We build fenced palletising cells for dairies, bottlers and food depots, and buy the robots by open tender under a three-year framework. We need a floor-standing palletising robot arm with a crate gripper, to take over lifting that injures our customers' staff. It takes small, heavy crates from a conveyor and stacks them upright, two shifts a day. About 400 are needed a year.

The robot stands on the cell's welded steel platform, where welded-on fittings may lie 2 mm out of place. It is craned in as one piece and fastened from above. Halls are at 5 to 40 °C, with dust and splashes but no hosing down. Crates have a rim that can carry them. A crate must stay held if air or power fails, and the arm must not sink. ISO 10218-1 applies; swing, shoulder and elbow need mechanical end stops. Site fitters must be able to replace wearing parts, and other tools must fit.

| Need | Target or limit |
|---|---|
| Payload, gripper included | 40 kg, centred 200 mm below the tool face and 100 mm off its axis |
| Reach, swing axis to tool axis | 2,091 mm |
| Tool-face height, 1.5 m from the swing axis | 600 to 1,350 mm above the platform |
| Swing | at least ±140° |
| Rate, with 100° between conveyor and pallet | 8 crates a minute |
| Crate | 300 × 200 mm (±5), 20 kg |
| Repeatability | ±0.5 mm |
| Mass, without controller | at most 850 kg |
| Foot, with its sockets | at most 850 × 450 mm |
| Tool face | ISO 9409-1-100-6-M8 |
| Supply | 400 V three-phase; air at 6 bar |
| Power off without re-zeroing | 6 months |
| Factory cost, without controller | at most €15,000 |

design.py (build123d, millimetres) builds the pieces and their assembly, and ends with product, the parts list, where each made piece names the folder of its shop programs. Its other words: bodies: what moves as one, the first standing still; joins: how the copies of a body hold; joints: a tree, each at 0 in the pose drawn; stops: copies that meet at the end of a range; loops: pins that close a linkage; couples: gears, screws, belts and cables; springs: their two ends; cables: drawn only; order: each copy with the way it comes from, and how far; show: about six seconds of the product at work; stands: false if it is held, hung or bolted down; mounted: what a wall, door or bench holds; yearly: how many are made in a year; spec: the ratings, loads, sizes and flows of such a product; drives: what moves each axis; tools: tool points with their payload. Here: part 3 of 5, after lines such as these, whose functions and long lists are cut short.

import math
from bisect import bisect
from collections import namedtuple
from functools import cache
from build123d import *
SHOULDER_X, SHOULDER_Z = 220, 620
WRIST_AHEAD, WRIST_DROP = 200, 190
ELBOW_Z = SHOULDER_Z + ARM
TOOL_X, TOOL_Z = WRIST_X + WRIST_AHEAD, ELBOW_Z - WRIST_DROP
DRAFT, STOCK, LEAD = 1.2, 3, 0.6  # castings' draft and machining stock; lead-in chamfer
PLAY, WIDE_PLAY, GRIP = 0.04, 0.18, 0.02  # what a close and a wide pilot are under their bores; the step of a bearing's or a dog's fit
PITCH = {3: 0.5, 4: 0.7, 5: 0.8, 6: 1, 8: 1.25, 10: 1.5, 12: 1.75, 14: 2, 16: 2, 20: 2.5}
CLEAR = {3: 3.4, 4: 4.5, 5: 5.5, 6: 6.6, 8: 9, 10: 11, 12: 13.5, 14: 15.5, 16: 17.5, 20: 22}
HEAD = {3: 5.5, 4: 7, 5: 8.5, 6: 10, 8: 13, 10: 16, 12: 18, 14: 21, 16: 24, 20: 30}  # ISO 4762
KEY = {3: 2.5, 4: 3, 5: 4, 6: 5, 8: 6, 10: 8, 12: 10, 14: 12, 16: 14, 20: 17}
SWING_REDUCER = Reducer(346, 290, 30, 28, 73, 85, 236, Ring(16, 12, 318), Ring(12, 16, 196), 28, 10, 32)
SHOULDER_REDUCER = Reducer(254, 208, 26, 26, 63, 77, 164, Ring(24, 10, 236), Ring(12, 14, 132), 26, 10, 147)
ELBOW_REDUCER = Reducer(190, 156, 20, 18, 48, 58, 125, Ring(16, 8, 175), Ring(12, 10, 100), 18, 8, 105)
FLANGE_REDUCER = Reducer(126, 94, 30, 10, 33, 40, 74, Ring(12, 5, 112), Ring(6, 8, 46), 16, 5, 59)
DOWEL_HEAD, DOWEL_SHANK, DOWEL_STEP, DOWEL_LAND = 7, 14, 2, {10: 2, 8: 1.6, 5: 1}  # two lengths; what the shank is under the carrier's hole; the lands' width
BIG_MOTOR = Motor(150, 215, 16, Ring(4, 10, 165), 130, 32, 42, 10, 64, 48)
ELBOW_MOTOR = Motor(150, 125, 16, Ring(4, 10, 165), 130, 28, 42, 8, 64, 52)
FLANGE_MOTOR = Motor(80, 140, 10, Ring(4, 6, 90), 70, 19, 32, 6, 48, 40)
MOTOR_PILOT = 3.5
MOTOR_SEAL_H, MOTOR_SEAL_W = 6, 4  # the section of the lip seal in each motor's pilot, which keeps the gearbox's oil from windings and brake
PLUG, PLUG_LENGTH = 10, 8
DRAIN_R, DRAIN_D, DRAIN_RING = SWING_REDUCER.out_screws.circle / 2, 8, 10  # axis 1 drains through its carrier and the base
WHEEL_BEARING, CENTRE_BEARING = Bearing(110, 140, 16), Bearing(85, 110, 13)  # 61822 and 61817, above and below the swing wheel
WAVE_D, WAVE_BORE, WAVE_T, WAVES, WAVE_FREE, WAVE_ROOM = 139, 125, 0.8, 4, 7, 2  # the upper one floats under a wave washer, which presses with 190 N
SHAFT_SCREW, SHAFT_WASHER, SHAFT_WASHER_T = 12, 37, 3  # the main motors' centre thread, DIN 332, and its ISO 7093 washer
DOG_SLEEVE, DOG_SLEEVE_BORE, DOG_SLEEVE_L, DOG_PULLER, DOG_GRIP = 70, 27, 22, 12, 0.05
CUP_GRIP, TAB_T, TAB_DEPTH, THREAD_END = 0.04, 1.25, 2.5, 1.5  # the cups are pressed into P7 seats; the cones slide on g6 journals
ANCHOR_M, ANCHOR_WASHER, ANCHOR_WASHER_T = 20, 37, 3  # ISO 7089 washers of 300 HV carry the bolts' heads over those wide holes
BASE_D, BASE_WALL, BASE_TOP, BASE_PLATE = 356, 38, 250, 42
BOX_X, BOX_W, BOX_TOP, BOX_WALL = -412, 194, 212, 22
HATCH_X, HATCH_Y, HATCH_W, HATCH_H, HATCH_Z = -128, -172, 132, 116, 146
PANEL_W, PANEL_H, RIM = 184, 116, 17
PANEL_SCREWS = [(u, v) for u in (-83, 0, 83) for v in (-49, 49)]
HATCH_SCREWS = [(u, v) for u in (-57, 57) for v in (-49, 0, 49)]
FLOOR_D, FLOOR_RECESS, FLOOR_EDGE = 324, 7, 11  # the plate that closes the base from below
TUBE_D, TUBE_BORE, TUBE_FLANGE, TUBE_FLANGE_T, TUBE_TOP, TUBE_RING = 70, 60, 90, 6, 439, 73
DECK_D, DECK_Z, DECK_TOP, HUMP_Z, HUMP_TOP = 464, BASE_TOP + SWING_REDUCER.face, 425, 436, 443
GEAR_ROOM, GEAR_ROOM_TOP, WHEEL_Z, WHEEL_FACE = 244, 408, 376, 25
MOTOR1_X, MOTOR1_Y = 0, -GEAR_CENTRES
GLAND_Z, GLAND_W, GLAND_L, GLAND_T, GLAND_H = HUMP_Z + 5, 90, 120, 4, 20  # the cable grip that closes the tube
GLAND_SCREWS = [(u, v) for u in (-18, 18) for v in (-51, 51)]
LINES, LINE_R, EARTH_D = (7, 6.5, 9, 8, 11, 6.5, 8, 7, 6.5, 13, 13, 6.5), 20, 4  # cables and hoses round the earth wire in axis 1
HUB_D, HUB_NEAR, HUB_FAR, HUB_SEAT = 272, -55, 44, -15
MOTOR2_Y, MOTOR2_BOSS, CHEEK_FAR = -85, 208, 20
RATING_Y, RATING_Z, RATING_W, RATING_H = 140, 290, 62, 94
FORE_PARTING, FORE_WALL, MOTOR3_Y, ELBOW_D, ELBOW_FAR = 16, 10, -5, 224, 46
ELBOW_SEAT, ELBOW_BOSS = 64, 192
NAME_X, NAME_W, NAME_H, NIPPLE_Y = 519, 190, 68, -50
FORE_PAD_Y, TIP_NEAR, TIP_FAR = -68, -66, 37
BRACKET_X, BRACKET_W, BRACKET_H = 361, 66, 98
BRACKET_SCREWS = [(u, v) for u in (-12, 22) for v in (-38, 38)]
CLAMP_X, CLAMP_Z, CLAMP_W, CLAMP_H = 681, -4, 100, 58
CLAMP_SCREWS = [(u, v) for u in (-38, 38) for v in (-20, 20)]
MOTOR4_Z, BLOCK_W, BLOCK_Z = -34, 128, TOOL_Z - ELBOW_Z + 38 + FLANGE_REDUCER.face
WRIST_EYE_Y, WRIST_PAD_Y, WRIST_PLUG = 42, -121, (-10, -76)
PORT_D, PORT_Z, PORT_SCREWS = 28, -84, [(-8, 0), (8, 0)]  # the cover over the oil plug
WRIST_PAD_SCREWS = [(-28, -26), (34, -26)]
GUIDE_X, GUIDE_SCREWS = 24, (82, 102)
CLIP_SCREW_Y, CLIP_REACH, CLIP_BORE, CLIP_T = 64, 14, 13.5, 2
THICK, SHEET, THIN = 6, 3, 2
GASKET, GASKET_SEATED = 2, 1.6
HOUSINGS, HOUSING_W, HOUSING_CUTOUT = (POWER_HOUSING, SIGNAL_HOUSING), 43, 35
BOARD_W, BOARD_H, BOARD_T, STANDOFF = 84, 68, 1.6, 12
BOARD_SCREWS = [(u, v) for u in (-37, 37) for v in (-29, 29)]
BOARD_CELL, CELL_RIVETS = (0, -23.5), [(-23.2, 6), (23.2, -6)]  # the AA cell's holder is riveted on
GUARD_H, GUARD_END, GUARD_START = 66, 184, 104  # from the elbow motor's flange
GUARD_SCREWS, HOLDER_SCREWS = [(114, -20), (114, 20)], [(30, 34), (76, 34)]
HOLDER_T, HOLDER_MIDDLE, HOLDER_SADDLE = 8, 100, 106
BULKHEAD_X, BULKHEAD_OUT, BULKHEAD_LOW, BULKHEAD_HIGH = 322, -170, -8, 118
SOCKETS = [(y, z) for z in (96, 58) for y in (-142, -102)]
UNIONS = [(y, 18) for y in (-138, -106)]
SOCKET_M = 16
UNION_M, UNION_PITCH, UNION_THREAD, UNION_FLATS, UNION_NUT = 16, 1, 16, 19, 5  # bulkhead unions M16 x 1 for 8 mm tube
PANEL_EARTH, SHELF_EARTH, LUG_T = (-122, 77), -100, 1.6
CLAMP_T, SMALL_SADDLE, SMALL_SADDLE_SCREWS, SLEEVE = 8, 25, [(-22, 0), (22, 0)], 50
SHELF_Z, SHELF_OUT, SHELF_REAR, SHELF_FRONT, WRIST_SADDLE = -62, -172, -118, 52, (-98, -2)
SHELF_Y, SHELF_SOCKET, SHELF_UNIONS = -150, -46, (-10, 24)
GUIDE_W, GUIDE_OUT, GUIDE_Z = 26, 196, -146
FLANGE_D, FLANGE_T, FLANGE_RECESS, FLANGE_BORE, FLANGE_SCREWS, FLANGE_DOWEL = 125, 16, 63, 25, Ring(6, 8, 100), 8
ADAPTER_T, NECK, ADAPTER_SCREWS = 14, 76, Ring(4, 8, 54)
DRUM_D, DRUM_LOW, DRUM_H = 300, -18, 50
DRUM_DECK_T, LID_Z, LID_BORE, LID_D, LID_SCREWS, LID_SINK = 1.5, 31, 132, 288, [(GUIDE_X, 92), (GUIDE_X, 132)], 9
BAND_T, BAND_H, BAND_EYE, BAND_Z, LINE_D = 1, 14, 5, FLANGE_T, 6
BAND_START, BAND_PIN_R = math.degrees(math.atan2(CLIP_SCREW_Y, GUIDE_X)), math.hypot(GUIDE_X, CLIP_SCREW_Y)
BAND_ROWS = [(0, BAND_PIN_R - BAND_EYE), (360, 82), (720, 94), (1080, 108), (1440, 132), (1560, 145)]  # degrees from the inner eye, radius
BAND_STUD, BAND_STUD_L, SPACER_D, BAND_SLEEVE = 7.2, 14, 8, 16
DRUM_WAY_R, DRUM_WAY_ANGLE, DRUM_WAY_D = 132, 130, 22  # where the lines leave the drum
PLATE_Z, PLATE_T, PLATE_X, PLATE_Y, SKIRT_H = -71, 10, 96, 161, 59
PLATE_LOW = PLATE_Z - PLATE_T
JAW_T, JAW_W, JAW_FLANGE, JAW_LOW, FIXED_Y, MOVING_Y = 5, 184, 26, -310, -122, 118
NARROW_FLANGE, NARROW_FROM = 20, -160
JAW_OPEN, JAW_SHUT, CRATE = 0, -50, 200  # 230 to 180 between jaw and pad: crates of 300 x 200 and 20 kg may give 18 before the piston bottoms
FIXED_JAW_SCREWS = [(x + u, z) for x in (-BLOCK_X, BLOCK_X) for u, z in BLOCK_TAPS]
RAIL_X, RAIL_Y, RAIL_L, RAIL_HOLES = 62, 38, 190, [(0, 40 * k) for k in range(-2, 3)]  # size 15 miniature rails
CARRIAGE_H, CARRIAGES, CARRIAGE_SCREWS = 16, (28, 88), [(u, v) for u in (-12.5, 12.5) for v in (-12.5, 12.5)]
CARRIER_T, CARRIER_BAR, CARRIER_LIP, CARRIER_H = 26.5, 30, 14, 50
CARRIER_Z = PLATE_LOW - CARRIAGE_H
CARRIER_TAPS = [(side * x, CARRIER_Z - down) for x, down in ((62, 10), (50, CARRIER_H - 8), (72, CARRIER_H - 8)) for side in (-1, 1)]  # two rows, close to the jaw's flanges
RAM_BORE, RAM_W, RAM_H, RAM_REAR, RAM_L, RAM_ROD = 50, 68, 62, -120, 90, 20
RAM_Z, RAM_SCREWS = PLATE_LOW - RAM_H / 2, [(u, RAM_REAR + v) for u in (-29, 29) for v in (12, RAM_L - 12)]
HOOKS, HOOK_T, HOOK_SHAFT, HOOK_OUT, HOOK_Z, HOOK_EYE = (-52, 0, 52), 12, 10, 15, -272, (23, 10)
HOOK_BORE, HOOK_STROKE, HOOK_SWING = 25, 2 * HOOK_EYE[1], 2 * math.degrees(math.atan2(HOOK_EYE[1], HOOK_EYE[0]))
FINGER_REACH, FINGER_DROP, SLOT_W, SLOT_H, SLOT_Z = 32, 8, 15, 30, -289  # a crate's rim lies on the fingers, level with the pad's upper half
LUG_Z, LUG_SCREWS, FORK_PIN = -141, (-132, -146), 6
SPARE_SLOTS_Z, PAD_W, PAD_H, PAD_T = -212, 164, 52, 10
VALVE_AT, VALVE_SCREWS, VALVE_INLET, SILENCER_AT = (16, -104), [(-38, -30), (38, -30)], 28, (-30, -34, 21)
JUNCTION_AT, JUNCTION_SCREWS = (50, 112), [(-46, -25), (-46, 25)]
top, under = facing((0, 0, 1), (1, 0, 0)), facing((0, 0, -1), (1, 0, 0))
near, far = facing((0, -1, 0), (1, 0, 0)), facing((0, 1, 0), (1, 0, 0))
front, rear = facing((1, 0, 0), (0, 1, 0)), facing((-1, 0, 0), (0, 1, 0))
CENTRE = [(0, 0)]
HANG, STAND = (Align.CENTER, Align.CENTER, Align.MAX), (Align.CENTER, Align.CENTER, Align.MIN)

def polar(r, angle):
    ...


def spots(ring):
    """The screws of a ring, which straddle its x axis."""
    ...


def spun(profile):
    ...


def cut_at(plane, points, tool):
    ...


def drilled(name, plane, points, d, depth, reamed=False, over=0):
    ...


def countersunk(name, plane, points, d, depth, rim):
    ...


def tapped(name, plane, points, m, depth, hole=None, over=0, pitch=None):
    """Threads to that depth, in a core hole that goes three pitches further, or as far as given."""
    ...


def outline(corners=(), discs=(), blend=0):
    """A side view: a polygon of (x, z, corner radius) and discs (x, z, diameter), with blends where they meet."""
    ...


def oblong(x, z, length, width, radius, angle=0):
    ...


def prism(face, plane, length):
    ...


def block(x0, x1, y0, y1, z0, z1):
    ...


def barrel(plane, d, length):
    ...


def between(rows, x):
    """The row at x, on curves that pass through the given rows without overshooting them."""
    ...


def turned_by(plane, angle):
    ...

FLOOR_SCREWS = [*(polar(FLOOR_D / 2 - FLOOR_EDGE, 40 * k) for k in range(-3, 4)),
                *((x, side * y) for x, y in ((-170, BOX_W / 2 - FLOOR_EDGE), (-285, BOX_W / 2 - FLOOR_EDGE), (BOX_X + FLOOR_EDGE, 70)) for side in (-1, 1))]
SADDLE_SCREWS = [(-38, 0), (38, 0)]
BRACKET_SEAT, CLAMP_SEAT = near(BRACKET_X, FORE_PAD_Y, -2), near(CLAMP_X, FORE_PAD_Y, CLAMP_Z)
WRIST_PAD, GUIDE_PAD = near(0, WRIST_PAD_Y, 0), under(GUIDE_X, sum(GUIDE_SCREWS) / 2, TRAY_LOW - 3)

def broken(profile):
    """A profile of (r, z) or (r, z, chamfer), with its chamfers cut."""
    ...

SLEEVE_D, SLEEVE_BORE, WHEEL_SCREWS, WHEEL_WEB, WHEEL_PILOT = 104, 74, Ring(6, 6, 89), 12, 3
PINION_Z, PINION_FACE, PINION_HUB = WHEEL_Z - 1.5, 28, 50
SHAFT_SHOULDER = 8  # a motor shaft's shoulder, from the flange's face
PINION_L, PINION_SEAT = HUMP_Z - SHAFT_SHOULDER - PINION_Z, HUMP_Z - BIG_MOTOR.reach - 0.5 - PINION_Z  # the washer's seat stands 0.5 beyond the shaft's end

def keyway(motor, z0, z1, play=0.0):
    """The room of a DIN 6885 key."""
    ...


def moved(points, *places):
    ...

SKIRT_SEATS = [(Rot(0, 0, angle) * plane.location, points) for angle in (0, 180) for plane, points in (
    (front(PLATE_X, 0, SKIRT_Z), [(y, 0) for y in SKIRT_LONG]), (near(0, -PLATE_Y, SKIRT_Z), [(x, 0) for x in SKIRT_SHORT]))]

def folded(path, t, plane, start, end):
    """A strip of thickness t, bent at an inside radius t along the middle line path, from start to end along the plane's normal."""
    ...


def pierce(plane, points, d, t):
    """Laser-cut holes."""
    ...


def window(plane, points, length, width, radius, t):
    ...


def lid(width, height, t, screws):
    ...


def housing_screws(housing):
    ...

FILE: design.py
def make_base_floor():
    """Lies in its recess with 1 mm all round."""
    x, y = BOX_X + 1, BOX_W / 2 - 1
    with BuildPart() as part:
        add(prism(outline([(x, -y, 6), (0, -y), (0, y), (x, y, 6)], [(0, 0, FLOOR_D - 2)]), top(), SHEET))
        pierce(top(z=SHEET), FLOOR_SCREWS, CLEAR[6], SHEET)
    return part.part


def make_board_cover():
    with BuildPart() as part:
        lid(HATCH_W, HATCH_H, SHEET, HATCH_SCREWS)
        drilled("standoffs", top(z=SHEET), BOARD_SCREWS, 4.2, SHEET)
    return part.part


def gasket(width, height, screws):
    with BuildPart() as part:
        lid(width, height, GASKET, screws)
        window(top(z=GASKET), CENTRE, width - 2 * RIM, height - 2 * RIM, 10, GASKET)
    return part.part


def make_connector_gasket():
    return gasket(PANEL_W, PANEL_H, PANEL_SCREWS)


def make_cover_gasket():
    return gasket(HATCH_W, HATCH_H, HATCH_SCREWS)


def make_encoder_board():
    with BuildPart() as part:
        add(prism(oblong(0, 0, BOARD_W, BOARD_H, 2), top(), BOARD_T))
        pierce(top(z=BOARD_T), BOARD_SCREWS, 3.2, BOARD_T)
        pierce(top(*BOARD_CELL, BOARD_T), CELL_RIVETS, 2.6, BOARD_T)
    return part.part


def make_port_cover():
    with BuildPart() as part:
        add(barrel(top(), PORT_D, THIN))
        pierce(top(z=THIN), PORT_SCREWS, CLEAR[4], THIN)
    return part.part


def make_rating_plate():
    with BuildPart() as part:
        add(prism(oblong(0, 0, RATING_W, RATING_H, 2), top(), 0.8))
    return part.part


def make_name_plate():
    with BuildPart() as part:
        add(prism(oblong(0, 0, NAME_W, NAME_H, 2), top(), 0.8))
    return part.part


def make_encoder_guard():
    """From the middle of the elbow motor's flange."""
    x = (ELBOW_MOTOR.frame + SHEET) / 2
    with BuildPart() as part:
        folded([(-x, -GUARD_START), (-x, -GUARD_END), (x, -GUARD_END), (x, -GUARD_START)], SHEET, top(), -GUARD_H / 2, GUARD_H / 2)
        pierce(near(y=-GUARD_END - SHEET / 2), CENTRE, 48, SHEET)
        legs = front(x + SHEET / 2)
        pierce(legs, [(-y, z) for y, z in GUARD_SCREWS], CLEAR[5], 2 * x + SHEET)
        window(legs, [(-GUARD_END + 33, 0)], 46, GUARD_H - 14, 6, 2 * x + SHEET)
    return part.part


def make_sleeve_holder():
    """x runs back along the elbow motor from its flange, y up."""
    face, right, high = top(z=HOLDER_T), HOLDER_MIDDLE + 50, HOLDER_SADDLE + 16
    with BuildPart() as part:
        add(prism(outline([(18, 22, 5), (88, 22, 5), (right, high - 44, 10), (right, high, 5), (right - 100, high, 5), (18, high - 50, 10)]), top(), HOLDER_T))
        drilled("motor screws", face, HOLDER_SCREWS, CLEAR[6], HOLDER_T)
        tapped("saddle screws", face, moved(SADDLE_SCREWS, (HOLDER_MIDDLE, HOLDER_SADDLE)), 6, HOLDER_T, hole=HOLDER_T)
    return part.part


BULKHEAD = front(BULKHEAD_X + SHEET)


def make_connector_panel():
    """From the elbow's axis."""
    y, x, low = FORE_PAD_Y - SHEET / 2, BULKHEAD_X + SHEET / 2, BRACKET_SEAT.origin.Z - BRACKET_H / 2
    with BuildPart() as part:
        folded([(BRACKET_X + BRACKET_W / 2, y), (x, y), (x, BULKHEAD_OUT)], SHEET, top(), low, BULKHEAD_HIGH)
        add(block(BULKHEAD_X - 1, BRACKET_X - BRACKET_W / 2 + 8, BULKHEAD_OUT - 1, FORE_PAD_Y + 1, low - 1, BULKHEAD_LOW), mode=Mode.SUBTRACT)
        add(block(BULKHEAD_X + 26, BRACKET_X + BRACKET_W, BULKHEAD_OUT, FORE_PAD_Y + 1, low + BRACKET_H, BULKHEAD_HIGH + 1), mode=Mode.SUBTRACT)
        pierce(BRACKET_SEAT.offset(SHEET), BRACKET_SCREWS, CLEAR[6], SHEET)
        pierce(BULKHEAD, SOCKETS, SOCKET_M + 0.5, SHEET)
        pierce(BULKHEAD, UNIONS, UNION_M + 0.5, SHEET)
        pierce(BULKHEAD, [PANEL_EARTH], CLEAR[6], SHEET)
    return part.part


def make_clamp_plate():
    with BuildPart() as part:
        add(prism(oblong(0, 0, CLAMP_W, CLAMP_H, 6), top(), CLAMP_T))
        drilled("forearm screws", top(z=CLAMP_T), CLAMP_SCREWS, CLEAR[6], CLAMP_T)
        tapped("saddle screws", top(z=CLAMP_T), [(v, u) for u, v in SMALL_SADDLE_SCREWS], 5, CLAMP_T, hole=CLAMP_T)
    return part.part


SHELF, CLIP_SEAT = under(0, SHELF_Y, SHELF_Z), turned_by(under(GUIDE_X, CLIP_SCREW_Y, GUIDE_Z - THICK / 2), BAND_START + 90)
LID_SPACER = CLIP_SEAT.origin.Z + WRIST_DROP - LID_Z - SHEET


def make_wrist_bracket():
    """From the flange's axis at the pivot's height."""
    y, z, face = WRIST_PAD_Y - SHEET / 2, SHELF_Z + SHEET / 2, WRIST_PAD.offset(SHEET)
    with BuildPart() as part:
        folded([(y, 28), (y, z), (SHELF_OUT, z)], SHEET, front(), SHELF_REAR, SHELF_FRONT)
        add(block(WRIST_SADDLE[0] + 22, SHELF_FRONT + 1, y - SHEET, y + SHEET, 14, 29), mode=Mode.SUBTRACT)
        pierce(face, WRIST_PAD_SCREWS, CLEAR[6], SHEET)
        pierce(SHELF, [(SHELF_SOCKET, 0)], SOCKET_M + 0.5, SHEET)
        pierce(SHELF, [(x, 0) for x in SHELF_UNIONS], UNION_M + 0.5, SHEET)
        pierce(SHELF, [(SHELF_EARTH, 0)], CLEAR[6], SHEET)
        pierce(face, moved([(v, u) for u, v in SMALL_SADDLE_SCREWS], WRIST_SADDLE), CLEAR[5], SHEET)
    return part.part


def make_cable_guide():
    """Holds the inner end of the cables' spiral, and the drum's lid; from the flange's axis at the pivot's height."""
    z = GUIDE_PAD.origin.Z - THICK / 2
    with BuildPart() as part:
        folded([(GUIDE_SCREWS[0] - 9, z), (GUIDE_SCREWS[1] + 22, z), (GUIDE_OUT, GUIDE_Z), (CLIP_SCREW_Y - 7, GUIDE_Z)], THICK, front(GUIDE_X), -GUIDE_W / 2, GUIDE_W / 2)
        drilled("wrist screws", top(z=z + THICK / 2), [(GUIDE_X, y) for y in GUIDE_SCREWS], CLEAR[5], THICK)
        pierce(top(z=GUIDE_Z + THICK / 2), [(GUIDE_X, y) for y in GUIDE_SCREWS], 10, THICK)  # for the key
        tapped("clip screw", CLIP_SEAT, CENTRE, 5, THICK, hole=THICK)
        tapped("lid screws", under(z=CLIP_SEAT.origin.Z), [(x, -y) for x, y in LID_SCREWS], 4, THICK, hole=THICK)
    return part.part


def on_band(angle, out=0):
    """The point so many degrees along the spiral band, and so far outside its middle line."""
    return polar(between(BAND_ROWS, angle)[1] + out, BAND_START + angle)


BAND_END = BAND_ROWS[-1][0]
DRUM_WAY, BAND_EYES = polar(DRUM_WAY_R, DRUM_WAY_ANGLE), [on_band(0, BAND_EYE), on_band(BAND_END, -BAND_EYE)]


def make_drum_deck():
    """Level with the tool flange's back, so that the spiral can wind onto the flange's neck."""
    face, slot = top(z=DRUM_DECK_T), DRUM_WAY_ANGLE - 8
    with BuildPart() as part:
        add(barrel(top(), DRUM_D - 2 * THIN, DRUM_DECK_T))
        pierce(face, CENTRE, FLANGE_D + 2, DRUM_DECK_T)
        window(turned_by(face, slot), [(DRUM_WAY_R, 0)], 18, 52, 8, DRUM_DECK_T)
        drilled("band stud", face, BAND_EYES[1:], BAND_STUD, DRUM_DECK_T)
    return part.part


def make_drum_lid():
    with BuildPart() as part:
        add(barrel(top(), LID_D, SHEET))
        add(prism(outline(discs=[(0, 0, LID_BORE), (*BAND_EYES[0], SPACER_D + 6)], blend=3), top(), SHEET), mode=Mode.SUBTRACT)
        countersunk("lid screws", under(), [(x, -y) for x, y in LID_SCREWS], CLEAR[4], SHEET, LID_SINK)
    return part.part


def make_drum_floor():
    face = top(z=THIN)
    with BuildPart() as part:
        add(barrel(top(), DRUM_D - 2 * THIN, THIN))
        pierce(face, CENTRE, NECK + 0.5, THIN)
        pierce(face, spots(FLANGE_SCREWS), CLEAR[FLANGE_SCREWS.m], THIN)
        pierce(face, [DRUM_WAY], DRUM_WAY_D, THIN)
    return part.part


def make_drum_wall():
    with BuildPart() as part:
        with BuildSketch():
            Circle(DRUM_D / 2)
            Circle(DRUM_D / 2 - THIN, mode=Mode.SUBTRACT)
        extrude(amount=DRUM_H)
    return part.part


def make_skirt():
    """One of two like halves."""
    x, y = PLATE_X + THIN / 2, PLATE_Y + THIN / 2
    with BuildPart() as part:
        folded([(x, PLATE_Y + THIN), (x, -y), (-PLATE_X + 0.5, -y)], THIN, top(), PLATE_Z - SKIRT_H, PLATE_Z)
        for seat, points in SKIRT_SEATS[:2]:
            pierce(Plane(seat).offset(THIN), points, CLEAR[4], THIN)
    return part.part


def jaw(high):
    """A channel whose inner face lies on y = 0 and whose flanges point to -y."""
    x = (JAW_W - JAW_T) / 2
    folded([(-x, -JAW_T - JAW_FLANGE), (-x, -JAW_T / 2), (x, -JAW_T / 2), (x, -JAW_T - JAW_FLANGE)], JAW_T, top(), JAW_LOW, high)


def make_fixed_jaw():
    face, edge = near(y=-JAW_T), -JAW_T - JAW_FLANGE
    with BuildPart() as part:
        jaw(PLATE_LOW - 2)
        add(prism(outline([(edge, JAW_LOW), (edge + 10, JAW_LOW), (edge, JAW_LOW + 10)]), front(-JAW_W), 2 * JAW_W), mode=Mode.SUBTRACT)
        window(face, [(u, SLOT_Z) for u in HOOKS], SLOT_W, SLOT_H, 2, JAW_T)
        drilled("block screws", face, FIXED_JAW_SCREWS, CLEAR[6], JAW_T)
        pierce(face, [(HOOKS[0], z) for z in LUG_SCREWS], CLEAR[5], JAW_T)
        drilled("bush seats", front(JAW_W / 2), [(-JAW_T - HOOK_OUT, HOOK_Z)], HOOK_SHAFT + 2, JAW_T, reamed=True)
        drilled("bush seats", rear(-JAW_W / 2), [(-JAW_T - HOOK_OUT, -HOOK_Z)], HOOK_SHAFT + 2, JAW_T, reamed=True)
    return part.part


def make_moving_jaw():
    face, edge = near(y=-JAW_T), -JAW_T - NARROW_FLANGE
    with BuildPart() as part:
        jaw(CARRIER_Z + 4)
        cut = [(edge - 10, JAW_LOW), (edge + 10, JAW_LOW), (edge, JAW_LOW + 10), (edge, NARROW_FROM - 20, 20), (edge - 10, NARROW_FROM + 10)]
        add(prism(outline(cut), front(-JAW_W), 2 * JAW_W), mode=Mode.SUBTRACT)
        drilled("carrier screws", face, CARRIER_TAPS, CLEAR[6], JAW_T)
        pierce(face, [(0, RAM_Z)], CLEAR[8], JAW_T)
        window(face, [(u, SPARE_SLOTS_Z) for u in HOOKS], 24, 6, 1, JAW_T)
    return part.part


def make_jaw_pad():
    """y runs up from the jaw's lower edge."""
    with BuildPart() as part:
        add(prism(oblong(0, PAD_H / 2, PAD_W, PAD_H, 2), top(), PAD_T))
    return part.part


# ================================================================ bought pieces
def solid_of(profile):
    return spun(broken(profile))


def ring_of(inner, outer, z0, z1):
    return spun([(inner / 2, z0), (outer / 2, z0), (outer / 2, z1), (inner / 2, z1)])


def hexagon(flats, z0, z1):
    with BuildPart() as part:
        with BuildSketch(top(z=z0)):
            RegularPolygon(flats / 2, 6, major_radius=False)
        extrude(amount=z1 - z0)
    return part.part


def holes(plane, points, d, depth):
    cut_at(plane, points, barrel(top(z=-depth), d, depth))


def threads(plane, points, m, depth, pitch=None, male=False):
    return [{"male": male, "d": m, "pitch": pitch or PITCH[m], "from": plane.from_local_coords((*p, 0)), "to": plane.from_local_coords((*p, -depth))} for p in points]


@cache
def make_screw(standard, m, length):
    """ISO 4762 cap screw, ISO 7380 button head, ISO 10642 countersunk screw or ISO 4026 set screw."""
    shank = [(m / 2, -0.62 * m if standard == "ISO10642" else 0), (m / 2, -length, min(0.12 * m, 0.6)), (0, -length)]
    head, height, key = {"ISO4762": ([(0, m), (HEAD[m] / 2, m, m / 10), (HEAD[m] / 2, 0)], m, KEY[m]),
                         "ISO7380": ([(0, 0.55 * m), (0.39 * m, 0.55 * m), (0.86 * m, 0.22 * m), (0.95 * m, 0.08 * m), (0.95 * m, 0)], 0.55 * m, 0.6 * m),
                         "ISO10642": ([(0, 0), (1.12 * m, 0)], 0, 0.6 * m), "ISO4026": ([(0, 0)], 0, m / 2)}[standard]
    with BuildPart() as part:
        add(solid_of(head + shank))
        add(hexagon(key, height - (0.55 * height or 0.4 * m), height), mode=Mode.SUBTRACT)
    return part.part


@cache
def make_dowel(d, length):
    return solid_of([(0, 0), (d / 2, 0, d / 10), (d / 2, length, d / 10), (0, length)])


@cache
def make_diamond_dowel(d, length):
    """Its head stands on z = 0, and bears in a hole of d with two lands, on +y and -y."""
    r, shank, land = (d - PLAY) / 2, (d - DOWEL_STEP + GRIP) / 2, DOWEL_LAND[d] / 2
    edge = math.sqrt(r ** 2 - land ** 2)
    half = [(land, -d), (land, -edge), (shank, 0), (land, edge), (land, d)]
    with BuildPart() as part:
        add(solid_of([(0, 0), (r, 0), (r, DOWEL_HEAD, 1.5), (0, DOWEL_HEAD)]))
        with BuildSketch():
            Polygon(*half, *((-x, -y) for x, y in half), align=None)
        extrude(amount=DOWEL_HEAD, mode=Mode.INTERSECT)
        add(solid_of([(0, -length), (shank, -length, LEAD), (shank, 0), (0, 0)]))
    return part.part


@cache
def make_o_ring(d):
    return Solid.make_torus(d / 2 + 1, 1)


@cache
def make_nut(m):
    """ISO 7040 lock nut M5, or ISO 4035 thin nut."""
    flats, height = {5: (8, 4.7), 6: (10, 3.2), 16: (24, 8)}[m]
    with BuildPart() as part:
        add([hexagon(flats, 0, height), *([barrel(top(), 7.5, 6.2)] if m == 5 else [])])
        holes(top(z=m + 2), CENTRE, m, m + 2)
    return part.part


def o_ring_groove(d, plane):
    cut_at(plane, CENTRE, ring_of(d - 0.7, d + 4.7, -1.5, 0))


def lip_seal(shaft, seat, width):
    r, rim = shaft / 2, seat / 2
    return solid_of([(r, 0), (r + 2, 0), (r + 2.5, width - 2), (rim - 2, width - 2), (rim - 2, 0), (rim, 0, 0.4), (rim, width), (r + 1, width), (r, width / 3)])


def raceway(pivot):
    """The radii of a tapered bearing's raceway, at the cup's thick face and at its thin one."""
    return pivot.shoulder / 2 - 0.7, pivot.seat / 2 - 2


@cache
def make_cup(pivot):
    small, large = raceway(pivot)
    return solid_of([(small, 0), (pivot.seat / 2, 0, 0.8), (pivot.seat / 2, pivot.cup), (large, pivot.cup)])


@cache
def make_cone(pivot):
    """The inner ring and its rollers as one solid."""
    small, large = raceway(pivot)
    rib = pivot.collar / 2 + 3
    return solid_of([(pivot.shaft / 2, 0, 0.5), (small - 0.03, 0), (large - 0.03, pivot.cup), (rib, pivot.cup + 1.5), (rib, pivot.bearing), (pivot.shaft / 2, pivot.bearing, 0.8)])


@cache
def make_eye_seal(pivot):
    return lip_seal(pivot.collar - PLAY, pivot.seal_d, pivot.seal)


@cache
def make_locknut(pivot):
    with BuildPart() as part:
        add(solid_of([(pivot.shaft / 2, 0), (pivot.nut_d / 2, 0, 2), (pivot.nut_d / 2, pivot.nut), (pivot.shaft / 2, pivot.nut)]))
        with PolarLocations(pivot.nut_d / 2, 4):
            Box(4, 5, pivot.nut, align=STAND, mode=Mode.SUBTRACT)
    return part.part


@cache
def make_tab_washer(pivot):
    """DIN 5406: the inner tab lies in the shaft's keyway, and one outer tab is bent into the nut; the others are left off."""
    r, rim = pivot.shaft / 2, pivot.nut_d / 2
    with BuildPart() as part:
        add(ring_of(pivot.shaft + 0.1, pivot.nut_d - 2, 0, TAB_T))
        add([block(r - TAB_DEPTH, r + 1, -pivot.tab / 2, pivot.tab / 2, 0, TAB_T), block(-rim, 2 - rim, -2.4, 2.4, 0, TAB_T), block(-rim, TAB_T - rim, -2.4, 2.4, 0, 5)])
    return part.part


def bearing_rings(bearing):
    """A deep-groove ball bearing: the inner ring with the balls as one band, and the outer ring."""
    r, depth, w = bearing.bore / 2, (bearing.outside - bearing.bore) / 2, bearing.width
    inner, outer, race, play = r + 0.3 * depth, r + 0.7 * depth, r + 0.8 * depth, PLAY / 2
    return (solid_of([(r, 0, 0.5), (inner, 0), (inner, w / 4), (race, w / 4), (race, 3 * w / 4), (inner, 3 * w / 4), (inner, w), (r, w, 0.5)]),
            solid_of([(outer, 0), (r + depth, 0, 0.5), (r + depth, w, 0.5), (outer, w), (outer, 3 * w / 4 + play), (race + play, 3 * w / 4 + play), (race + play, w / 4 - play), (outer, w / 4 - play)]))


def make_wave_washer():
    """As fitted, drawn 0.2 into the ring that it presses."""
    swing, steps = WAVE_ROOM + 0.2 - WAVE_T, 8 * WAVES
    wave = lambda d: Edge.make_spline([Vector(*polar(d / 2, 360 * k / steps), swing * math.cos(math.pi * k / 8) ** 2 - 0.2) for k in range(steps)], periodic=True)
    with BuildPart() as part:
        add(Solid.extrude(Face.make_surface_from_curves(wave(WAVE_BORE), wave(WAVE_D)), (0, 0, WAVE_T)))
    return part.part


def make_base_washer():
    return ring_of(ANCHOR_M + 1, ANCHOR_WASHER, 0, ANCHOR_WASHER_T)


def make_shaft_washer():
    return ring_of(SHAFT_SCREW + 1, SHAFT_WASHER, 0, SHAFT_WASHER_T)


# ---- servomotors: the flange's face on z = 0, the shaft toward +z, the plugs on +x, but the elbow motor's encoder plug on +y
MotorRooms = namedtuple("MotorRooms", "stator gap journal seal bearing brake brake_z")
TERMINALS = {BIG_MOTOR: (64, 25, -158, -18), ELBOW_MOTOR: (36, 22, -96, -56), FLANGE_MOTOR: (38, 34, -148, -108)}  # width, height, from, to
TERMINAL_Y = {BIG_MOTOR: 0, ELBOW_MOTOR: 26, FLANGE_MOTOR: 0}


def motor_rooms(motor):
    journal, bearing, brake = motor.shaft + 3, round(0.11 * motor.frame), round(0.16 * motor.frame)
    return MotorRooms(0.8 * motor.frame, 0.48 * motor.frame, journal, journal + 2 * MOTOR_SEAL_H, bearing, brake, -motor.length + bearing + 4)


def side_threads(motor):
    """The elbow motor's threads for the guard and the sleeve holder: plane, points, size."""
    sides = [Plane((side * motor.frame / 2, 0, 0), (0, 0, -1), (side, 0, 0)) for side in (1, -1)]
    return [(sides[0], GUARD_SCREWS, 5), (sides[1], GUARD_SCREWS, 5), (sides[0], [(u, -v) for u, v in HOLDER_SCREWS], 6)] if motor == ELBOW_MOTOR else []


@cache
def make_motor_case(motor):
    rooms, half, back = motor_rooms(motor), motor.frame / 2, -motor.length
    corner = spots(motor.screws)[0][0] - HEAD[motor.screws.m] / 2 - 2
    width, height, z0, z1 = TERMINALS[motor]
    with BuildPart() as part:
        with BuildSketch():
            RectangleRounded(motor.frame, motor.frame, motor.frame / 12)
        extrude(amount=-motor.flange)
        with BuildSketch() as frame:
            Rectangle(motor.frame, motor.frame)
            with GridLocations(2 * corner + half, 2 * corner + half, 2, 2):
                RectangleRounded(half, half, 5, mode=Mode.SUBTRACT)
            chamfer([v for v in frame.vertices() if max(abs(v.X), abs(v.Y)) > half - 1e-6], half / 25)
        extrude(amount=back)
        for z in (rooms.brake_z, rooms.brake_z + rooms.brake + 4):  # the seams of the brake's housing
            add(prism(oblong(0, 0, motor.frame + 2, motor.frame + 2, 1) - oblong(0, 0, motor.frame - 1.6, motor.frame - 1.6, 1), top(z=z), 1), mode=Mode.SUBTRACT)
        if motor == FLANGE_MOTOR:
            with PolarLocations(half, 4):
                with Locations(*((0, v, -motor.flange - 4) for v in (-12, 0, 12))):
                    Box(4, 4, motor.length - 40, align=HANG, mode=Mode.SUBTRACT)
        add(solid_of([(0, 0), ((motor.pilot - PLAY) / 2, 0), ((motor.pilot - PLAY) / 2, MOTOR_PILOT, LEAD), (0, MOTOR_PILOT)]))
        add(solid_of([(0, back), (motor.cap / 2 + 6, back), (motor.cap / 2, back - 6), (motor.cap / 2, back - motor.cap_length, 2.5), (0, back - motor.cap_length)]))
        m = 6 if motor.frame > 100 else 4  # the heads of the rear cover's screws
        for x, y in contact_grid((m - corner + 2, corner - m - 2), (m - half + 2, half - m - 2)):
            add(under(x, y, back).location * (barrel(top(), HEAD[m], m / 2) - hexagon(KEY[m], 0, m)))
        add(prism(oblong(TERMINAL_Y[motor], (z0 + z1) / 2, width, z1 - z0, 4), front(half - 10), height + 10))
        power, signal = motor_plugs(motor)
        add([barrel(power.offset(-24), min(height, 26) - 1, 24), barrel(signal.offset(-24), 16, 24)])
        seat, wall = rooms.journal, rooms.bearing + 2
        add(spun([(0, 4), (seat / 2 + 0.5, 4), (seat / 2 + 0.5, -2), (seat, -2), (seat, -wall), (rooms.stator / 2, -wall), (rooms.stator / 2, rooms.brake_z), (seat, rooms.brake_z), (seat, back + 4),
                  (motor.cap / 2 - 3, back + 4), (motor.cap / 2 - 3, back - motor.cap_length + 3), (0, back - motor.cap_length + 3)]), mode=Mode.SUBTRACT)
        holes(top(z=MOTOR_PILOT), CENTRE, rooms.seal, MOTOR_SEAL_W)
        holes(top(), spots(motor.screws), CLEAR[motor.screws.m], motor.flange)
        o_ring_groove(motor.pilot + 3, top())
        for plane, points, m in side_threads(motor):
            holes(plane, points, m, 10)
    return part.part


def motor_plugs(motor):
    """The mouths of the power and brake plug, and of the encoder's."""
    _, height, z0, z1 = TERMINALS[motor]
    x, y, z = motor.frame / 2 + height / 2, TERMINAL_Y[motor], -motor.length - motor.cap_length + 16
    return {BIG_MOTOR: (under(x, 0, z0 - 22), front(motor.cap / 2 + 20, 0, z)), ELBOW_MOTOR: (front(motor.frame / 2 + height + 20, y, (z0 + z1) / 2), far(0, motor.cap / 2 + 20, z)),
            FLANGE_MOTOR: (top(x + 2, 0, z1 + 23), front(motor.cap / 2 + 20, 0, z + 4))}[motor]


@cache
def make_motor_stator(motor):
    """Laminations and end windings."""
    rooms = motor_rooms(motor)
    z0, z1, r, gap, end = rooms.brake_z + rooms.brake + 3, -rooms.bearing - 4, rooms.stator / 2, rooms.gap / 2 + 0.5, motor.frame / 20
    return spun([(gap + 2, z0), (r - 4, z0), (r - 4, z0 + end), (r, z0 + end), (r, z1 - end), (r - 4, z1 - end), (r - 4, z1), (gap + 2, z1), (gap + 2, z1 - end), (gap, z1 - end), (gap, z0 + end), (gap + 2, z0 + end)])


@cache
def make_motor_rotor(motor):
    """Shaft, magnets and key."""
    rooms = motor_rooms(motor)
    z0, z1, r, back = rooms.brake_z + rooms.brake + 3 + motor.frame / 20, -rooms.bearing - 4 - motor.frame / 20, rooms.journal / 2, -motor.length
    shaft, shoulder = (motor.shaft - GRIP) / 2, (-rooms.bearing - 2.05, rooms.brake_z + 0.05)
    with BuildPart() as part:
        add(solid_of([(0, motor.reach), (shaft, motor.reach, 1), (shaft, SHAFT_SHOULDER), (r, SHAFT_SHOULDER), (r, shoulder[0]), (r + 2, shoulder[0]), (r + 2, z1), (rooms.gap / 2, z1), (rooms.gap / 2, z0), (r + 2, z0), (r + 2, shoulder[1]),
                      (r, shoulder[1]), (r, back + 5), (5, back + 5), (5, back - motor.cap_length + 12), (0, back - motor.cap_length + 12)]))
        add(keyway(motor, 12, motor.reach - 3))
        if motor == BIG_MOTOR:
            holes(top(z=motor.reach), CENTRE, SHAFT_SCREW, 28)
    return part.part


@cache
def make_motor_bearing(motor):
    rooms = motor_rooms(motor)
    r, w = rooms.journal / 2 + 0.02, rooms.bearing
    return spun([(r, 0), (1.3 * r, 0), (1.3 * r, 1), (1.7 * r, 1), (1.7 * r, 0), (rooms.journal, 0), (rooms.journal, w), (1.7 * r, w), (1.7 * r, w - 1), (1.3 * r, w - 1), (1.3 * r, w), (r, w)])


@cache
def make_motor_brake(motor):
    rooms = motor_rooms(motor)
    return ring_of(rooms.journal + 4.4, rooms.stator, rooms.brake_z, rooms.brake_z + rooms.brake)


@cache
def make_motor_encoder(motor):
    return ring_of(10.1, motor.cap - 6, -motor.length - motor.cap_length + 8, -motor.length)


@cache
def make_motor_seal(motor):
    rooms = motor_rooms(motor)
    return lip_seal(rooms.journal, rooms.seal, MOTOR_SEAL_W)


def motor_seal(motor, flange):
    """Flush with the pilot, its lip toward the oil."""
    return flipped(flange.offset(MOTOR_PILOT)).location * make_motor_seal(motor)


def motor_bearings(motor, flange):
    rooms = motor_rooms(motor)
    return [flange.offset(z).location * make_motor_bearing(motor) for z in (-rooms.bearing - 2, rooms.brake_z - rooms.bearing)]


# ---- cycloidal reducers: the case's seat on z = 0, the motor toward -z
Stack = namedtuple("Stack", "spur hold discs out bearing bore ring cranks journal sun")


def stack(reducer):
    """Where spur gears, hold flange, discs and output flange begin, and the radii inside."""
    length, r, hollow = reducer.spigot + reducer.face, reducer.carrier / 2, reducer == SWING_REDUCER
    hold = -reducer.spigot + round(0.13 * length)
    bearing, bore_r = round(0.155 * length), round(r + 0.6 * (reducer.body / 2 - r))
    return Stack(-reducer.spigot + 1, hold, hold + bearing, hold + bearing + 2 * round(0.125 * length), bearing, bore_r, bore_r - 3,
                 round((0.73 if hollow else 0.58) * r), round(0.14 * r), SLEEVE_D / 2 - 3 if hollow else round(0.15 * r))


def pilot_radius(d):
    return (d - (WIDE_PLAY if d > 200 else PLAY)) / 2


@cache
def make_reducer_case(reducer):
    s, r = stack(reducer), pilot_radius(reducer.body)
    with BuildPart() as part:
        add(solid_of([(s.bore, -reducer.spigot), (r, -reducer.spigot, 1), (r, 0), (reducer.outside / 2, 0, 0.5), (reducer.outside / 2, reducer.flange, 1), (r, reducer.flange), (r, reducer.nose, 1),
                      (s.bore, reducer.nose), (s.bore, s.out), (s.ring, s.out), (s.ring, s.discs), (s.bore, s.discs)]))
        holes(top(z=reducer.flange), spots(reducer.case_screws), CLEAR[reducer.case_screws.m], reducer.flange)
        o_ring_groove(reducer.body + 3, under())
        if reducer == FLANGE_REDUCER:  # the seam of the seal's ring
            add(ring_of(reducer.body - 2, reducer.body, reducer.nose - 11, reducer.nose - 10), mode=Mode.SUBTRACT)
    return part.part


def thirds(s, start=0):
    return [polar(s.cranks, start + 120 * k) for k in range(3)]


@cache
def make_reducer_carrier(reducer):
    s, r, face = stack(reducer), pilot_radius(reducer.carrier), top(z=reducer.face)
    with BuildPart() as part:
        add(solid_of([(0, s.out), (r, s.out), (r, s.out + s.bearing + 0.05), (r + 2, s.out + s.bearing + 0.05), (r + 2, s.out + s.bearing + 3), (r, s.out + s.bearing + 3), (r, reducer.face, LEAD), (0, reducer.face)]))
        add(solid_of([(0, s.hold), (r, s.hold), (r, s.discs), (0, s.discs)]))
        add([barrel(top(x, y, s.discs), 2.4 * s.journal, s.out - s.discs) for x, y in thirds(s, 60)])
        holes(top(z=s.out + 0.7 * s.bearing), thirds(s), 2 * s.journal, reducer.spigot + s.out + 0.7 * s.bearing)
        if reducer == SWING_REDUCER:
            holes(face, CENTRE, TUBE_D + 1, reducer.face)
            holes(top(z=s.discs), CENTRE, CENTRE_BEARING.outside - 7, s.bearing)
            holes(top(z=s.hold + CENTRE_BEARING.width), CENTRE, CENTRE_BEARING.outside, CENTRE_BEARING.width)
            o_ring_groove(TUBE_RING + 3, face)
            holes(face, [(0, -DRAIN_R)], DRAIN_D, reducer.face - s.out)
            o_ring_groove(DRAIN_RING + 3, top(0, -DRAIN_R, reducer.face))
        if reducer == FLANGE_REDUCER:  # its drain, reached through the tool flange once the tool is off
            holes(face, CENTRE, PLUG, reducer.face - s.out)
        holes(face, spots(reducer.out_screws), reducer.out_screws.m, reducer.out_depth)
        holes(face, [(reducer.out_screws.circle / 2, 0)], reducer.dowel, 8)
    return part.part


@cache
def make_reducer_bearing(reducer):
    s = stack(reducer)
    return ring_of(2 * pilot_radius(reducer.carrier) + PLAY, 2 * s.bore, 0, s.bearing)


@cache
def make_reducer_disc(reducer):
    s = stack(reducer)
    t = (s.out - s.discs) / 2 - 0.7
    with BuildPart() as part:
        add(ring_of(2 * s.sun, 2 * s.ring - 0.6, 0, t))
        holes(top(z=t), thirds(s), 2 * s.journal, t)
        holes(top(z=t), thirds(s, 60), 2.4 * s.journal + 4, t)
    return part.part

@cache
def make_reducer_crank(reducer):
    s = stack(reducer)
    gear = s.cranks - s.sun - 0.3
    return spun([(0, s.spur), (gear, s.spur), (gear, s.hold - 1), (s.journal, s.hold - 1), (s.journal, s.out + 0.7 * s.bearing), (0, s.out + 0.7 * s.bearing)])


@cache
def make_reducer_seal(reducer):
    return lip_seal(2 * pilot_radius(reducer.carrier), 2 * stack(reducer).bore, 7)


@cache
def make_input_gear(reducer, motor, distance):
    """The reducer's sun, bored and keyed for the motor's shaft; distance is from the case's seat to the motor's flange."""
    s, mouth, hub = stack(reducer), SHAFT_SHOULDER - distance, motor.shaft / 2 + 8
    floor = motor.reach + 0.5 - distance
    with BuildPart() as part:
        add(solid_of([(motor.shaft / 2, mouth, 0.5), (hub, mouth, 1), (hub, floor + 1.5), (s.sun, floor + 1.5), (s.sun, s.hold - 1, 0.5), (0, s.hold - 1), (0, floor), (motor.shaft / 2, floor)]))
        add(keyway(motor, mouth, floor, 0.02), mode=Mode.SUBTRACT)
        holes(far(0, hub, mouth + 12), CENTRE, 6, 9)
    return part.part


SLEEVE_END = top(z=DECK_Z - WHEEL_Z - WHEEL_PILOT)


def make_swing_sleeve():
    """The hollow sun of reducer 1, with the journal of its centre bearing."""
    s, end, r, journal_r = stack(SWING_REDUCER), SLEEVE_END.origin.Z, (SLEEVE_D - PLAY) / 2, CENTRE_BEARING.bore / 2
    with BuildPart() as part:
        add(solid_of([(SLEEVE_BORE / 2, end), (r, end, LEAD), (r, s.spur - 1), (s.sun, s.spur - 1), (s.sun, s.hold - 0.05), (journal_r, s.hold - 0.05),
                      (journal_r, s.hold + CENTRE_BEARING.width, LEAD), (SLEEVE_BORE / 2, s.hold + CENTRE_BEARING.width)]))
        holes(under(z=end), spots(WHEEL_SCREWS), WHEEL_SCREWS.m, 13)
    return part.part


def make_centre_bearing():
    """Both rings as one solid."""
    return ring_of(CENTRE_BEARING.bore + PLAY, CENTRE_BEARING.outside, 0, CENTRE_BEARING.width)


def reducer_bearings(reducer, seat):
    return [seat.offset(z).location * make_reducer_bearing(reducer) for z in (stack(reducer).hold, stack(reducer).out)]


def reducer_discs(reducer, seat):
    s = stack(reducer)
    return [seat.offset(z + 0.1).location * make_reducer_disc(reducer) for z in (s.discs, (s.discs + s.out) / 2 + 0.5)]


def reducer_cranks(reducer, seat):
    return [seat.location * Pos(x, y) * make_reducer_crank(reducer) for x, y in thirds(stack(reducer))]


# ---- fittings
def make_buffer(buffer):
    """Polyurethane on a steel foot."""
    face = top(z=buffer.height)
    with BuildPart() as part:
        Box(buffer.length, buffer.width, buffer.height, align=STAND)
        fillet(part.edges().filter_by(Axis.Z) + part.edges().group_by(Axis.Z)[-1], 3)
        holes(face, buffer.screws, CLEAR[buffer.m], buffer.height)
        holes(face, buffer.screws, HEAD[buffer.m] + 1, buffer.height - buffer.foot)
    return part.part


def make_dog_sleeve():
    """Stretched onto the rise dog's neck."""
    r = DOG_SLEEVE_BORE / 2
    return solid_of([(r, 0), (DOG_SLEEVE / 2, 0, 1), (DOG_SLEEVE / 2, DOG_SLEEVE_L, 1), (r, DOG_SLEEVE_L)])


def make_grease_nipple():
    """DIN 71412 A, M6."""
    with BuildPart() as part:
        add([solid_of([(0, -5.5), (3, -5.5, 0.5), (3, 0), (2.2, 0), (2.2, 6), (3.25, 7), (3.25, 8.5), (1.5, 10.5), (0, 10.5)]), hexagon(7, 0, 3)])
    return part.part


def make_cable_clip():
    """A DIN 3016 clip round two lines that run along x."""
    loop = front(-6, -CLIP_REACH, CLIP_BORE / 2 + CLIP_T)
    with BuildPart() as part:
        add([block(-6, 6, -CLIP_REACH, 6, 0, CLIP_T), barrel(loop, CLIP_BORE + 2 * CLIP_T - 0.2, 12)])
        add(barrel(loop, CLIP_BORE, 12), mode=Mode.SUBTRACT)
        holes(top(z=CLIP_T), CENTRE, CLEAR[5], CLIP_T)
    return part.part


def make_saddle(d, screws, m):
    """A DIN 1597 saddle over a bundle that runs along y."""
    r, foot, width = d / 2, screws[1][0] + m + 2, 14 + d / 8
    with BuildPart() as part:
        with BuildSketch(Plane.XZ):
            with Locations((0, 0)):
                SlotCenterPoint((0, 0), (0, r), d + 4)
                Rectangle(2 * foot, 4)
                SlotCenterPoint((0, 0), (0, r), d, mode=Mode.SUBTRACT)
            split(bisect_by=Plane.ZX)
        extrude(amount=width / 2, both=True)
        holes(top(z=2), screws, CLEAR[m], 2)
    return part.part


def make_socket(ring=26):
    """An M16 panel socket with its plug on +z and its back shell on -z; ring is the plug's coupling ring."""
    with BuildPart() as part:
        add(solid_of([(0, -36), (6, -36), (7.5, -28), (7.5, -13), (SOCKET_M / 2, -13), (SOCKET_M / 2, 0), (11, 0), (11, 8), (ring / 2, 8), (ring / 2, 22, 1), (11, 22), (11, 34), (12.5, 34), (12.5, 44, 1), (8, 44), (7, 54), (0, 54)]))
        add(hexagon(24, 0, 4))
    return part.part


def make_spare_socket():
    """The same socket under its protective cap."""
    with BuildPart() as part:
        add(solid_of([(0, -36), (6, -36), (7.5, -28), (7.5, -13), (SOCKET_M / 2, -13), (SOCKET_M / 2, 0), (11, 0), (11, 6), (14, 6), (14, 20, 2), (8, 20), (8, 18), (0, 18)]))
        add(hexagon(24, 0, 4))
    return part.part


def make_air_union():
    """A push-in bulkhead union for 8 mm tube."""
    with BuildPart() as part:
        add(solid_of([(4, -20), (7, -20, 0.5), (7, -UNION_THREAD), (UNION_M / 2, -UNION_THREAD, 0.5), (UNION_M / 2, 0), (7.5, 0), (7.5, 18, 1), (4, 18)]))
        add(hexagon(UNION_FLATS, 0, 6) - barrel(top(), 8, 6))
    return part.part


def make_union_nut():
    with BuildPart() as part:
        add(hexagon(UNION_FLATS, 0, UNION_NUT))
        holes(top(z=UNION_NUT), CENTRE, UNION_M, UNION_NUT)
    return part.part


def make_plug_base(housing, contacts):
    """A bulkhead housing along y, with its insert, and its locking lever on +x."""
    half = housing.body / 2
    with BuildPart() as part:
        add(prism(oblong(0, 0, HOUSING_W, housing.flange, 4), top(), 4))
        add(prism(oblong(0, 0, HOUSING_W, housing.body, 5), top(), 29))
        add(prism(oblong(0, 0, HOUSING_W - 7, housing.body - 7, 3), top(z=12), 18), mode=Mode.SUBTRACT)
        add(prism(oblong(0, 0, 27, housing.cutout - 10, 2), top(z=-14), 40))
        for places, d in contacts:
            holes(top(z=26), places, d, 10)
        add([block(-5, 35, y0, y1, 14, 26) for y0, y1 in ((-half - 1, 0.5 - half), (half - 0.5, half + 1))])
        add(block(33, 35, -half - 1, half + 1, 14, 40))
        holes(top(z=4), housing_screws(housing), CLEAR[4], 4)
    return part.part


def contact_grid(columns, rows):
    return [(u, v) for u in columns for v in rows]


POWER_CONTACTS = [(contact_grid((-8, 0, 8), (-22, -7.5)), 4), (contact_grid((-8, 0, 8), (4, 11)), 2.5), (contact_grid((-9, -3, 3, 9), (18, 22, 26)), 1.6)]
SIGNAL_CONTACTS = [(contact_grid(range(-10, 11, 4), range(-18, 19, 6)), 1.6)]


def make_earth_lug():
    """A crimped ring terminal on its toothed lock washer; the wire leaves toward -y."""
    with BuildPart() as part:
        add([ring_of(6.4, 11, 0, LUG_T), block(-2.5, 2.5, -9, -4, LUG_T / 2, LUG_T), barrel(near(0, -8, 3), 4.4, 3)])
    return part.part


def line_angle(k):
    """Where the k-th line lies round the earth wire, with even webs between neighbours."""
    web = (2 * math.pi * LINE_R - sum(LINES)) / len(LINES)
    return math.degrees((sum(LINES[:k]) + LINES[k] / 2 + k * web) / LINE_R) - 12


def make_cable_grip():
    """A split gland that turns with the column, grips each line and closes the tube against dust and water."""
    with BuildPart() as part:
        add([prism(oblong(0, 0, GLAND_W, GLAND_L, 26), top(), GLAND_T), solid_of([(0, 0), (TUBE_D / 2, 0), (TUBE_D / 2, GLAND_H, 3), (0, GLAND_H)])])
        holes(top(z=GLAND_T), GLAND_SCREWS, CLEAR[5], GLAND_T)
        holes(top(z=GLAND_H), CENTRE, EARTH_D, GLAND_H)
        for k, d in enumerate(LINES):
            holes(top(z=GLAND_H), [polar(LINE_R, line_angle(k))], d, GLAND_H)
    return part.part


def make_tube_bush():
    """Lines the tube's foot, with a bell mouth under the base's plate."""
    r, length = TUBE_BORE / 2, BASE_PLATE + 18
    with BuildPart() as part:
        add(solid_of([(r - 2, -8), (r + 8, -8), (r + 8, 0), (r + GRIP, 0), (r + GRIP, length, LEAD), (r - 2, length, LEAD)]))
        fillet(part.edges().group_by(Axis.Z)[0].sort_by(SortBy.RADIUS)[0], 7)
    return part.part


def make_grommet():
    """For the hole in the drum's floor."""
    r = DRUM_WAY_D / 2
    return solid_of([(r - 4, -3, 1), (r + 1.5, -3, 1), (r + 1.5, 0), (r, 0), (r, THIN), (r + 4, THIN), (r + 4, THIN + 3, 1), (r - 4, THIN + 3, 1)])


def make_carrier_band():
    """A spiral spring with a rolled eye at each end."""
    with BuildPart() as part:
        with BuildSketch():
            with BuildLine():
                tips = []
                for out in (-BAND_T / 2, BAND_T / 2):
                    for start in range(0, BAND_END, 40):
                        ThreePointArc(*(on_band(start + step, out) for step in (0, 20, 40)))
                    for centre, r, angle in ((BAND_EYES[0], BAND_EYE - out, BAND_START + 180), (BAND_EYES[1], BAND_EYE + out, BAND_START + BAND_END)):
                        tips.append(CenterArc(centre, r, angle % 360, 300) @ 1)
                Line(*tips[::2])
                Line(*tips[1::2])
            make_face()
        extrude(amount=BAND_H, dir=(0, 0, 1))
    return part.part


def make_spacer(m, length):
    return ring_of(m + 0.3, SPACER_D, 0, length)


def make_band_stud():
    """Its clinching head is left off."""
    return solid_of([(0, 0), (BAND_STUD / 2, 0), (BAND_STUD / 2, BAND_STUD_L, 0.5), (2.5, BAND_STUD_L), (2.5, BAND_STUD_L - 6.5), (0, BAND_STUD_L - 6.5)])


def make_standoff():
    """Blind, so that the cover stays tight; its clinching head is left off."""
    return spun([(0, 0), (2.1, 0), (2.1, STANDOFF), (1.5, STANDOFF), (1.5, STANDOFF - 6.5), (0, STANDOFF - 6.5)])


# ---- gripper
RAIL_W, RAIL_H = 15, 10


def make_rail():
    with BuildPart() as part:
        Box(RAIL_W, RAIL_L, RAIL_H, align=STAND)
        with Locations(*((x, 0, 7) for x in (-RAIL_W / 2, RAIL_W / 2))):
            Box(3, RAIL_L, 2.5, mode=Mode.SUBTRACT)
        holes(top(z=RAIL_H), RAIL_HOLES, 3.5, RAIL_H)
        holes(top(z=RAIL_H), RAIL_HOLES, 6, 4.5)
    return part.part


def make_carriage():
    with BuildPart() as part:
        add(block(-16, 16, -29, 29, 4, CARRIAGE_H))
        Box(RAIL_W + 0.06, 60, RAIL_H + 0.03, align=STAND, mode=Mode.SUBTRACT)
        with Locations(*((x, 0, 7) for x in (-RAIL_W / 2, RAIL_W / 2))):
            Box(2.94, 58, 2.44)
        holes(top(z=CARRIAGE_H), CARRIAGE_SCREWS, 3, 4)
    return part.part


RAM_PISTON, RAM_FRONT = 20, RAM_REAR + RAM_L


def make_jaw_cylinder():
    """A free-mount cylinder of 50 bore and 50 stroke, along y."""
    with BuildPart() as part:
        add(prism(oblong(0, 0, RAM_W, RAM_H, 3), far(y=RAM_REAR), RAM_L))
        add(barrel(far(y=RAM_REAR + 8), RAM_BORE, RAM_PISTON + JAW_OPEN - JAW_SHUT), mode=Mode.SUBTRACT)
        add(barrel(far(y=RAM_REAR + 10), RAM_ROD + 0.05, RAM_L), mode=Mode.SUBTRACT)
        holes(top(z=RAM_H / 2), RAM_SCREWS, CLEAR[5], RAM_H)
        add([barrel(under(0, y, -RAM_H / 2), 10, 8) for y in (RAM_REAR + 12, RAM_FRONT - 12)])
    return part.part


def make_jaw_rod():
    end, start = MOVING_Y - CARRIER_BAR, RAM_REAR + 8 - JAW_SHUT
    with BuildPart() as part:
        add([barrel(far(y=start), RAM_BORE - 0.05, RAM_PISTON), barrel(far(y=start), RAM_ROD, end - start)])
        holes(far(y=end), CENTRE, 8, 15)
    return part.part


HOOK_PINS = LUG_Z - HOOK_Z - HOOK_EYE[1]  # between the hook cylinder's pins, stroke in
FORK_W = HOOK_T + 1  # lug and hook keep the faces of their rolled plate, which may be 0.5 thicker


def fork(z, way):
    """A clevis round a pin along x at height z, open toward way; the cheek on -x is tapped."""
    with BuildPart() as part:
        add(prism(oblong(0, z - way * 5, 14, 24, 5), front(-11), 22))
        add(block(-FORK_W / 2, FORK_W / 2, -8, 8, *sorted((z - way * 11.5, z + way * 8))), mode=Mode.SUBTRACT)
        holes(front(11, 0, z), CENTRE, FORK_PIN, 11)
        holes(rear(-11, 0, z), CENTRE, 5, 11)
    return part.part


def make_hook_cylinder():
    """A compact cylinder of 25 bore and 20 stroke, hanging from its rear pin, with two reed switches."""
    with BuildPart() as part:
        add(prism(oblong(0, 0, 40, 40, 4), top(z=-84), 69))
        with Locations(*((x, -20, -15) for x in (-8, 8))):
            Box(4, 5, 69, align=HANG, mode=Mode.SUBTRACT)
        add(fork(0, 1))
        add([block(20, 24, -3, 3, z, z + 18) for z in (-44, -78)])
        add([barrel(rear(-20, 0, z), 9, 10) for z in (-26, -74)])
        add(barrel(top(z=-72), HOOK_BORE, 20 + HOOK_STROKE), mode=Mode.SUBTRACT)
        add(barrel(top(z=-85), 10.05, 14), mode=Mode.SUBTRACT)
    return part.part


def make_hook_rod():
    with BuildPart() as part:
        add([barrel(top(z=HOOK_STROKE - 72), HOOK_BORE - 0.05, 20), barrel(top(z=-HOOK_PINS + 15), 10, HOOK_PINS - 15 - 50), fork(-HOOK_PINS, -1)])
    return part.part


FORK_SHOULDER = 11 + FORK_W / 2


def make_fork_pin():
    """A shoulder screw 6 x M5."""
    with BuildPart() as part:
        add(solid_of([(0, 4.5), (5, 4.5, 0.5), (5, 0), (FORK_PIN / 2 - 0.02, 0), (FORK_PIN / 2 - 0.02, -FORK_SHOULDER), (2.5, -FORK_SHOULDER), (2.5, -23, 0.5), (0, -23)]))
        add(hexagon(3, 2, 4.5), mode=Mode.SUBTRACT)
    return part.part


def make_bush():
    r, seat = HOOK_SHAFT / 2 + 0.02, HOOK_SHAFT / 2 + 1 + GRIP
    return solid_of([(r, 1), (9, 1), (9, 0), (seat, 0), (seat, -6, 0.3), (r, -6)])


def make_clip():
    with BuildPart() as part:
        add(ring_of(8, 16, 0, 1))
        add(block(0, 9, -3.26, 3.26, 0, 1), mode=Mode.SUBTRACT)
    return part.part


def make_valves():
    """Two 5/2 valves on a manifold: exhausts toward -y, hoses toward -x."""
    with BuildPart() as part:
        add([block(-30, 30, -40, 40, 0, 26), block(-44, 44, -38, -22, 0, 4)])
        for x in (-14, 14):
            add([block(x - 12, x + 12, -30, 26, 26, 48), block(x - 10, x + 10, 26, 44, 28, 50)])
        holes(near(0, -40, 13), [(-18, -1), (0, 2), (18, -1)], 9, 8)
        add(barrel(rear(-30, VALVE_INLET, 13), 13, 8))
        holes(top(z=4), VALVE_SCREWS, CLEAR[4], 4)
        holes(rear(*SILENCER_AT), CENTRE, 5, 6)
    return part.part


def make_silencer():
    """Sintered bronze, M5, in the pilots' exhaust."""
    with BuildPart() as part:
        add([solid_of([(0, -5), (2.5, -5, 0.5), (2.5, 0), (3.8, 0), (3.8, 3), (2.8, 14, 0.5), (0, 14)]), hexagon(8, 0, 3)])
    return part.part


def make_junction_box():
    with BuildPart() as part:
        add([prism(oblong(0, 0, 80, 82, 3), top(), 33), block(-52, -38, -32, 32, 0, 3)])
        add([barrel(front(40, y, 17), 20, 2) for y in (-22, 24)])
        add([barrel(near(x, -41, 16), d, length) for x in (-16, 20) for d, length in ((20, 6), (15, 22))])
        holes(top(z=3), JUNCTION_SCREWS, CLEAR[4], 3)
    return part.part


def make_crate_sensor():
    """M12 x 1, looking down."""
    with BuildPart() as part:
        add([barrel(top(z=-14), 12, 14), hexagon(17, 0, 4), barrel(top(), 11, 30)])
    return part.part


# ================================================================ where things sit
def shifted(place, plane):
    return Plane(place * plane.location)


def flipped(plane):
    return Plane(plane.origin, plane.x_dir, -plane.z_dir)


def on(plane, piece, points=CENTRE):
    return [plane.location * Pos(*point) * piece for point in points]


AT_SHOULDER, AT_ELBOW = Pos(SHOULDER_X, 0, SHOULDER_Z), Pos(SHOULDER_X, 0, ELBOW_Z)
AT_WRIST, AT_TOOL = Pos(TOOL_X, 0, ELBOW_Z), Pos(TOOL_X, 0, TOOL_Z)
REDUCER1, REDUCER2 = under(z=DECK_Z), far(SHOULDER_X, HUB_SEAT, SHOULDER_Z)
REDUCER3, REDUCER4 = far(SHOULDER_X, ELBOW_SEAT, ELBOW_Z), under(TOOL_X, 0, ELBOW_Z + BLOCK_Z)
MOTOR1, MOTOR2 = under(MOTOR1_X, MOTOR1_Y, HUMP_Z), Plane((SHOULDER_X, MOTOR2_Y, SHOULDER_Z), (0, 0, 1), (0, 1, 0))
MOTOR3, MOTOR4 = far(SHOULDER_X, MOTOR3_Y, ELBOW_Z), Plane((TOOL_X, 0, ELBOW_Z + MOTOR4_Z), (0, -1, 0), (0, 0, -1))
INPUTS = [(SHOULDER_REDUCER, BIG_MOTOR, HUB_SEAT - MOTOR2_Y, MOTOR2), (ELBOW_REDUCER, ELBOW_MOTOR, ELBOW_SEAT - MOTOR3_Y, MOTOR3), (FLANGE_REDUCER, FLANGE_MOTOR, MOTOR4_Z - BLOCK_Z, MOTOR4)]
REDUCERS = [(SWING_REDUCER, REDUCER1), (SHOULDER_REDUCER, REDUCER2), (ELBOW_REDUCER, REDUCER3), (FLANGE_REDUCER, REDUCER4)]
PINION, PINION_WASHER = top(MOTOR1_X, MOTOR1_Y, PINION_Z), under(MOTOR1_X, MOTOR1_Y, PINION_Z + PINION_SEAT)
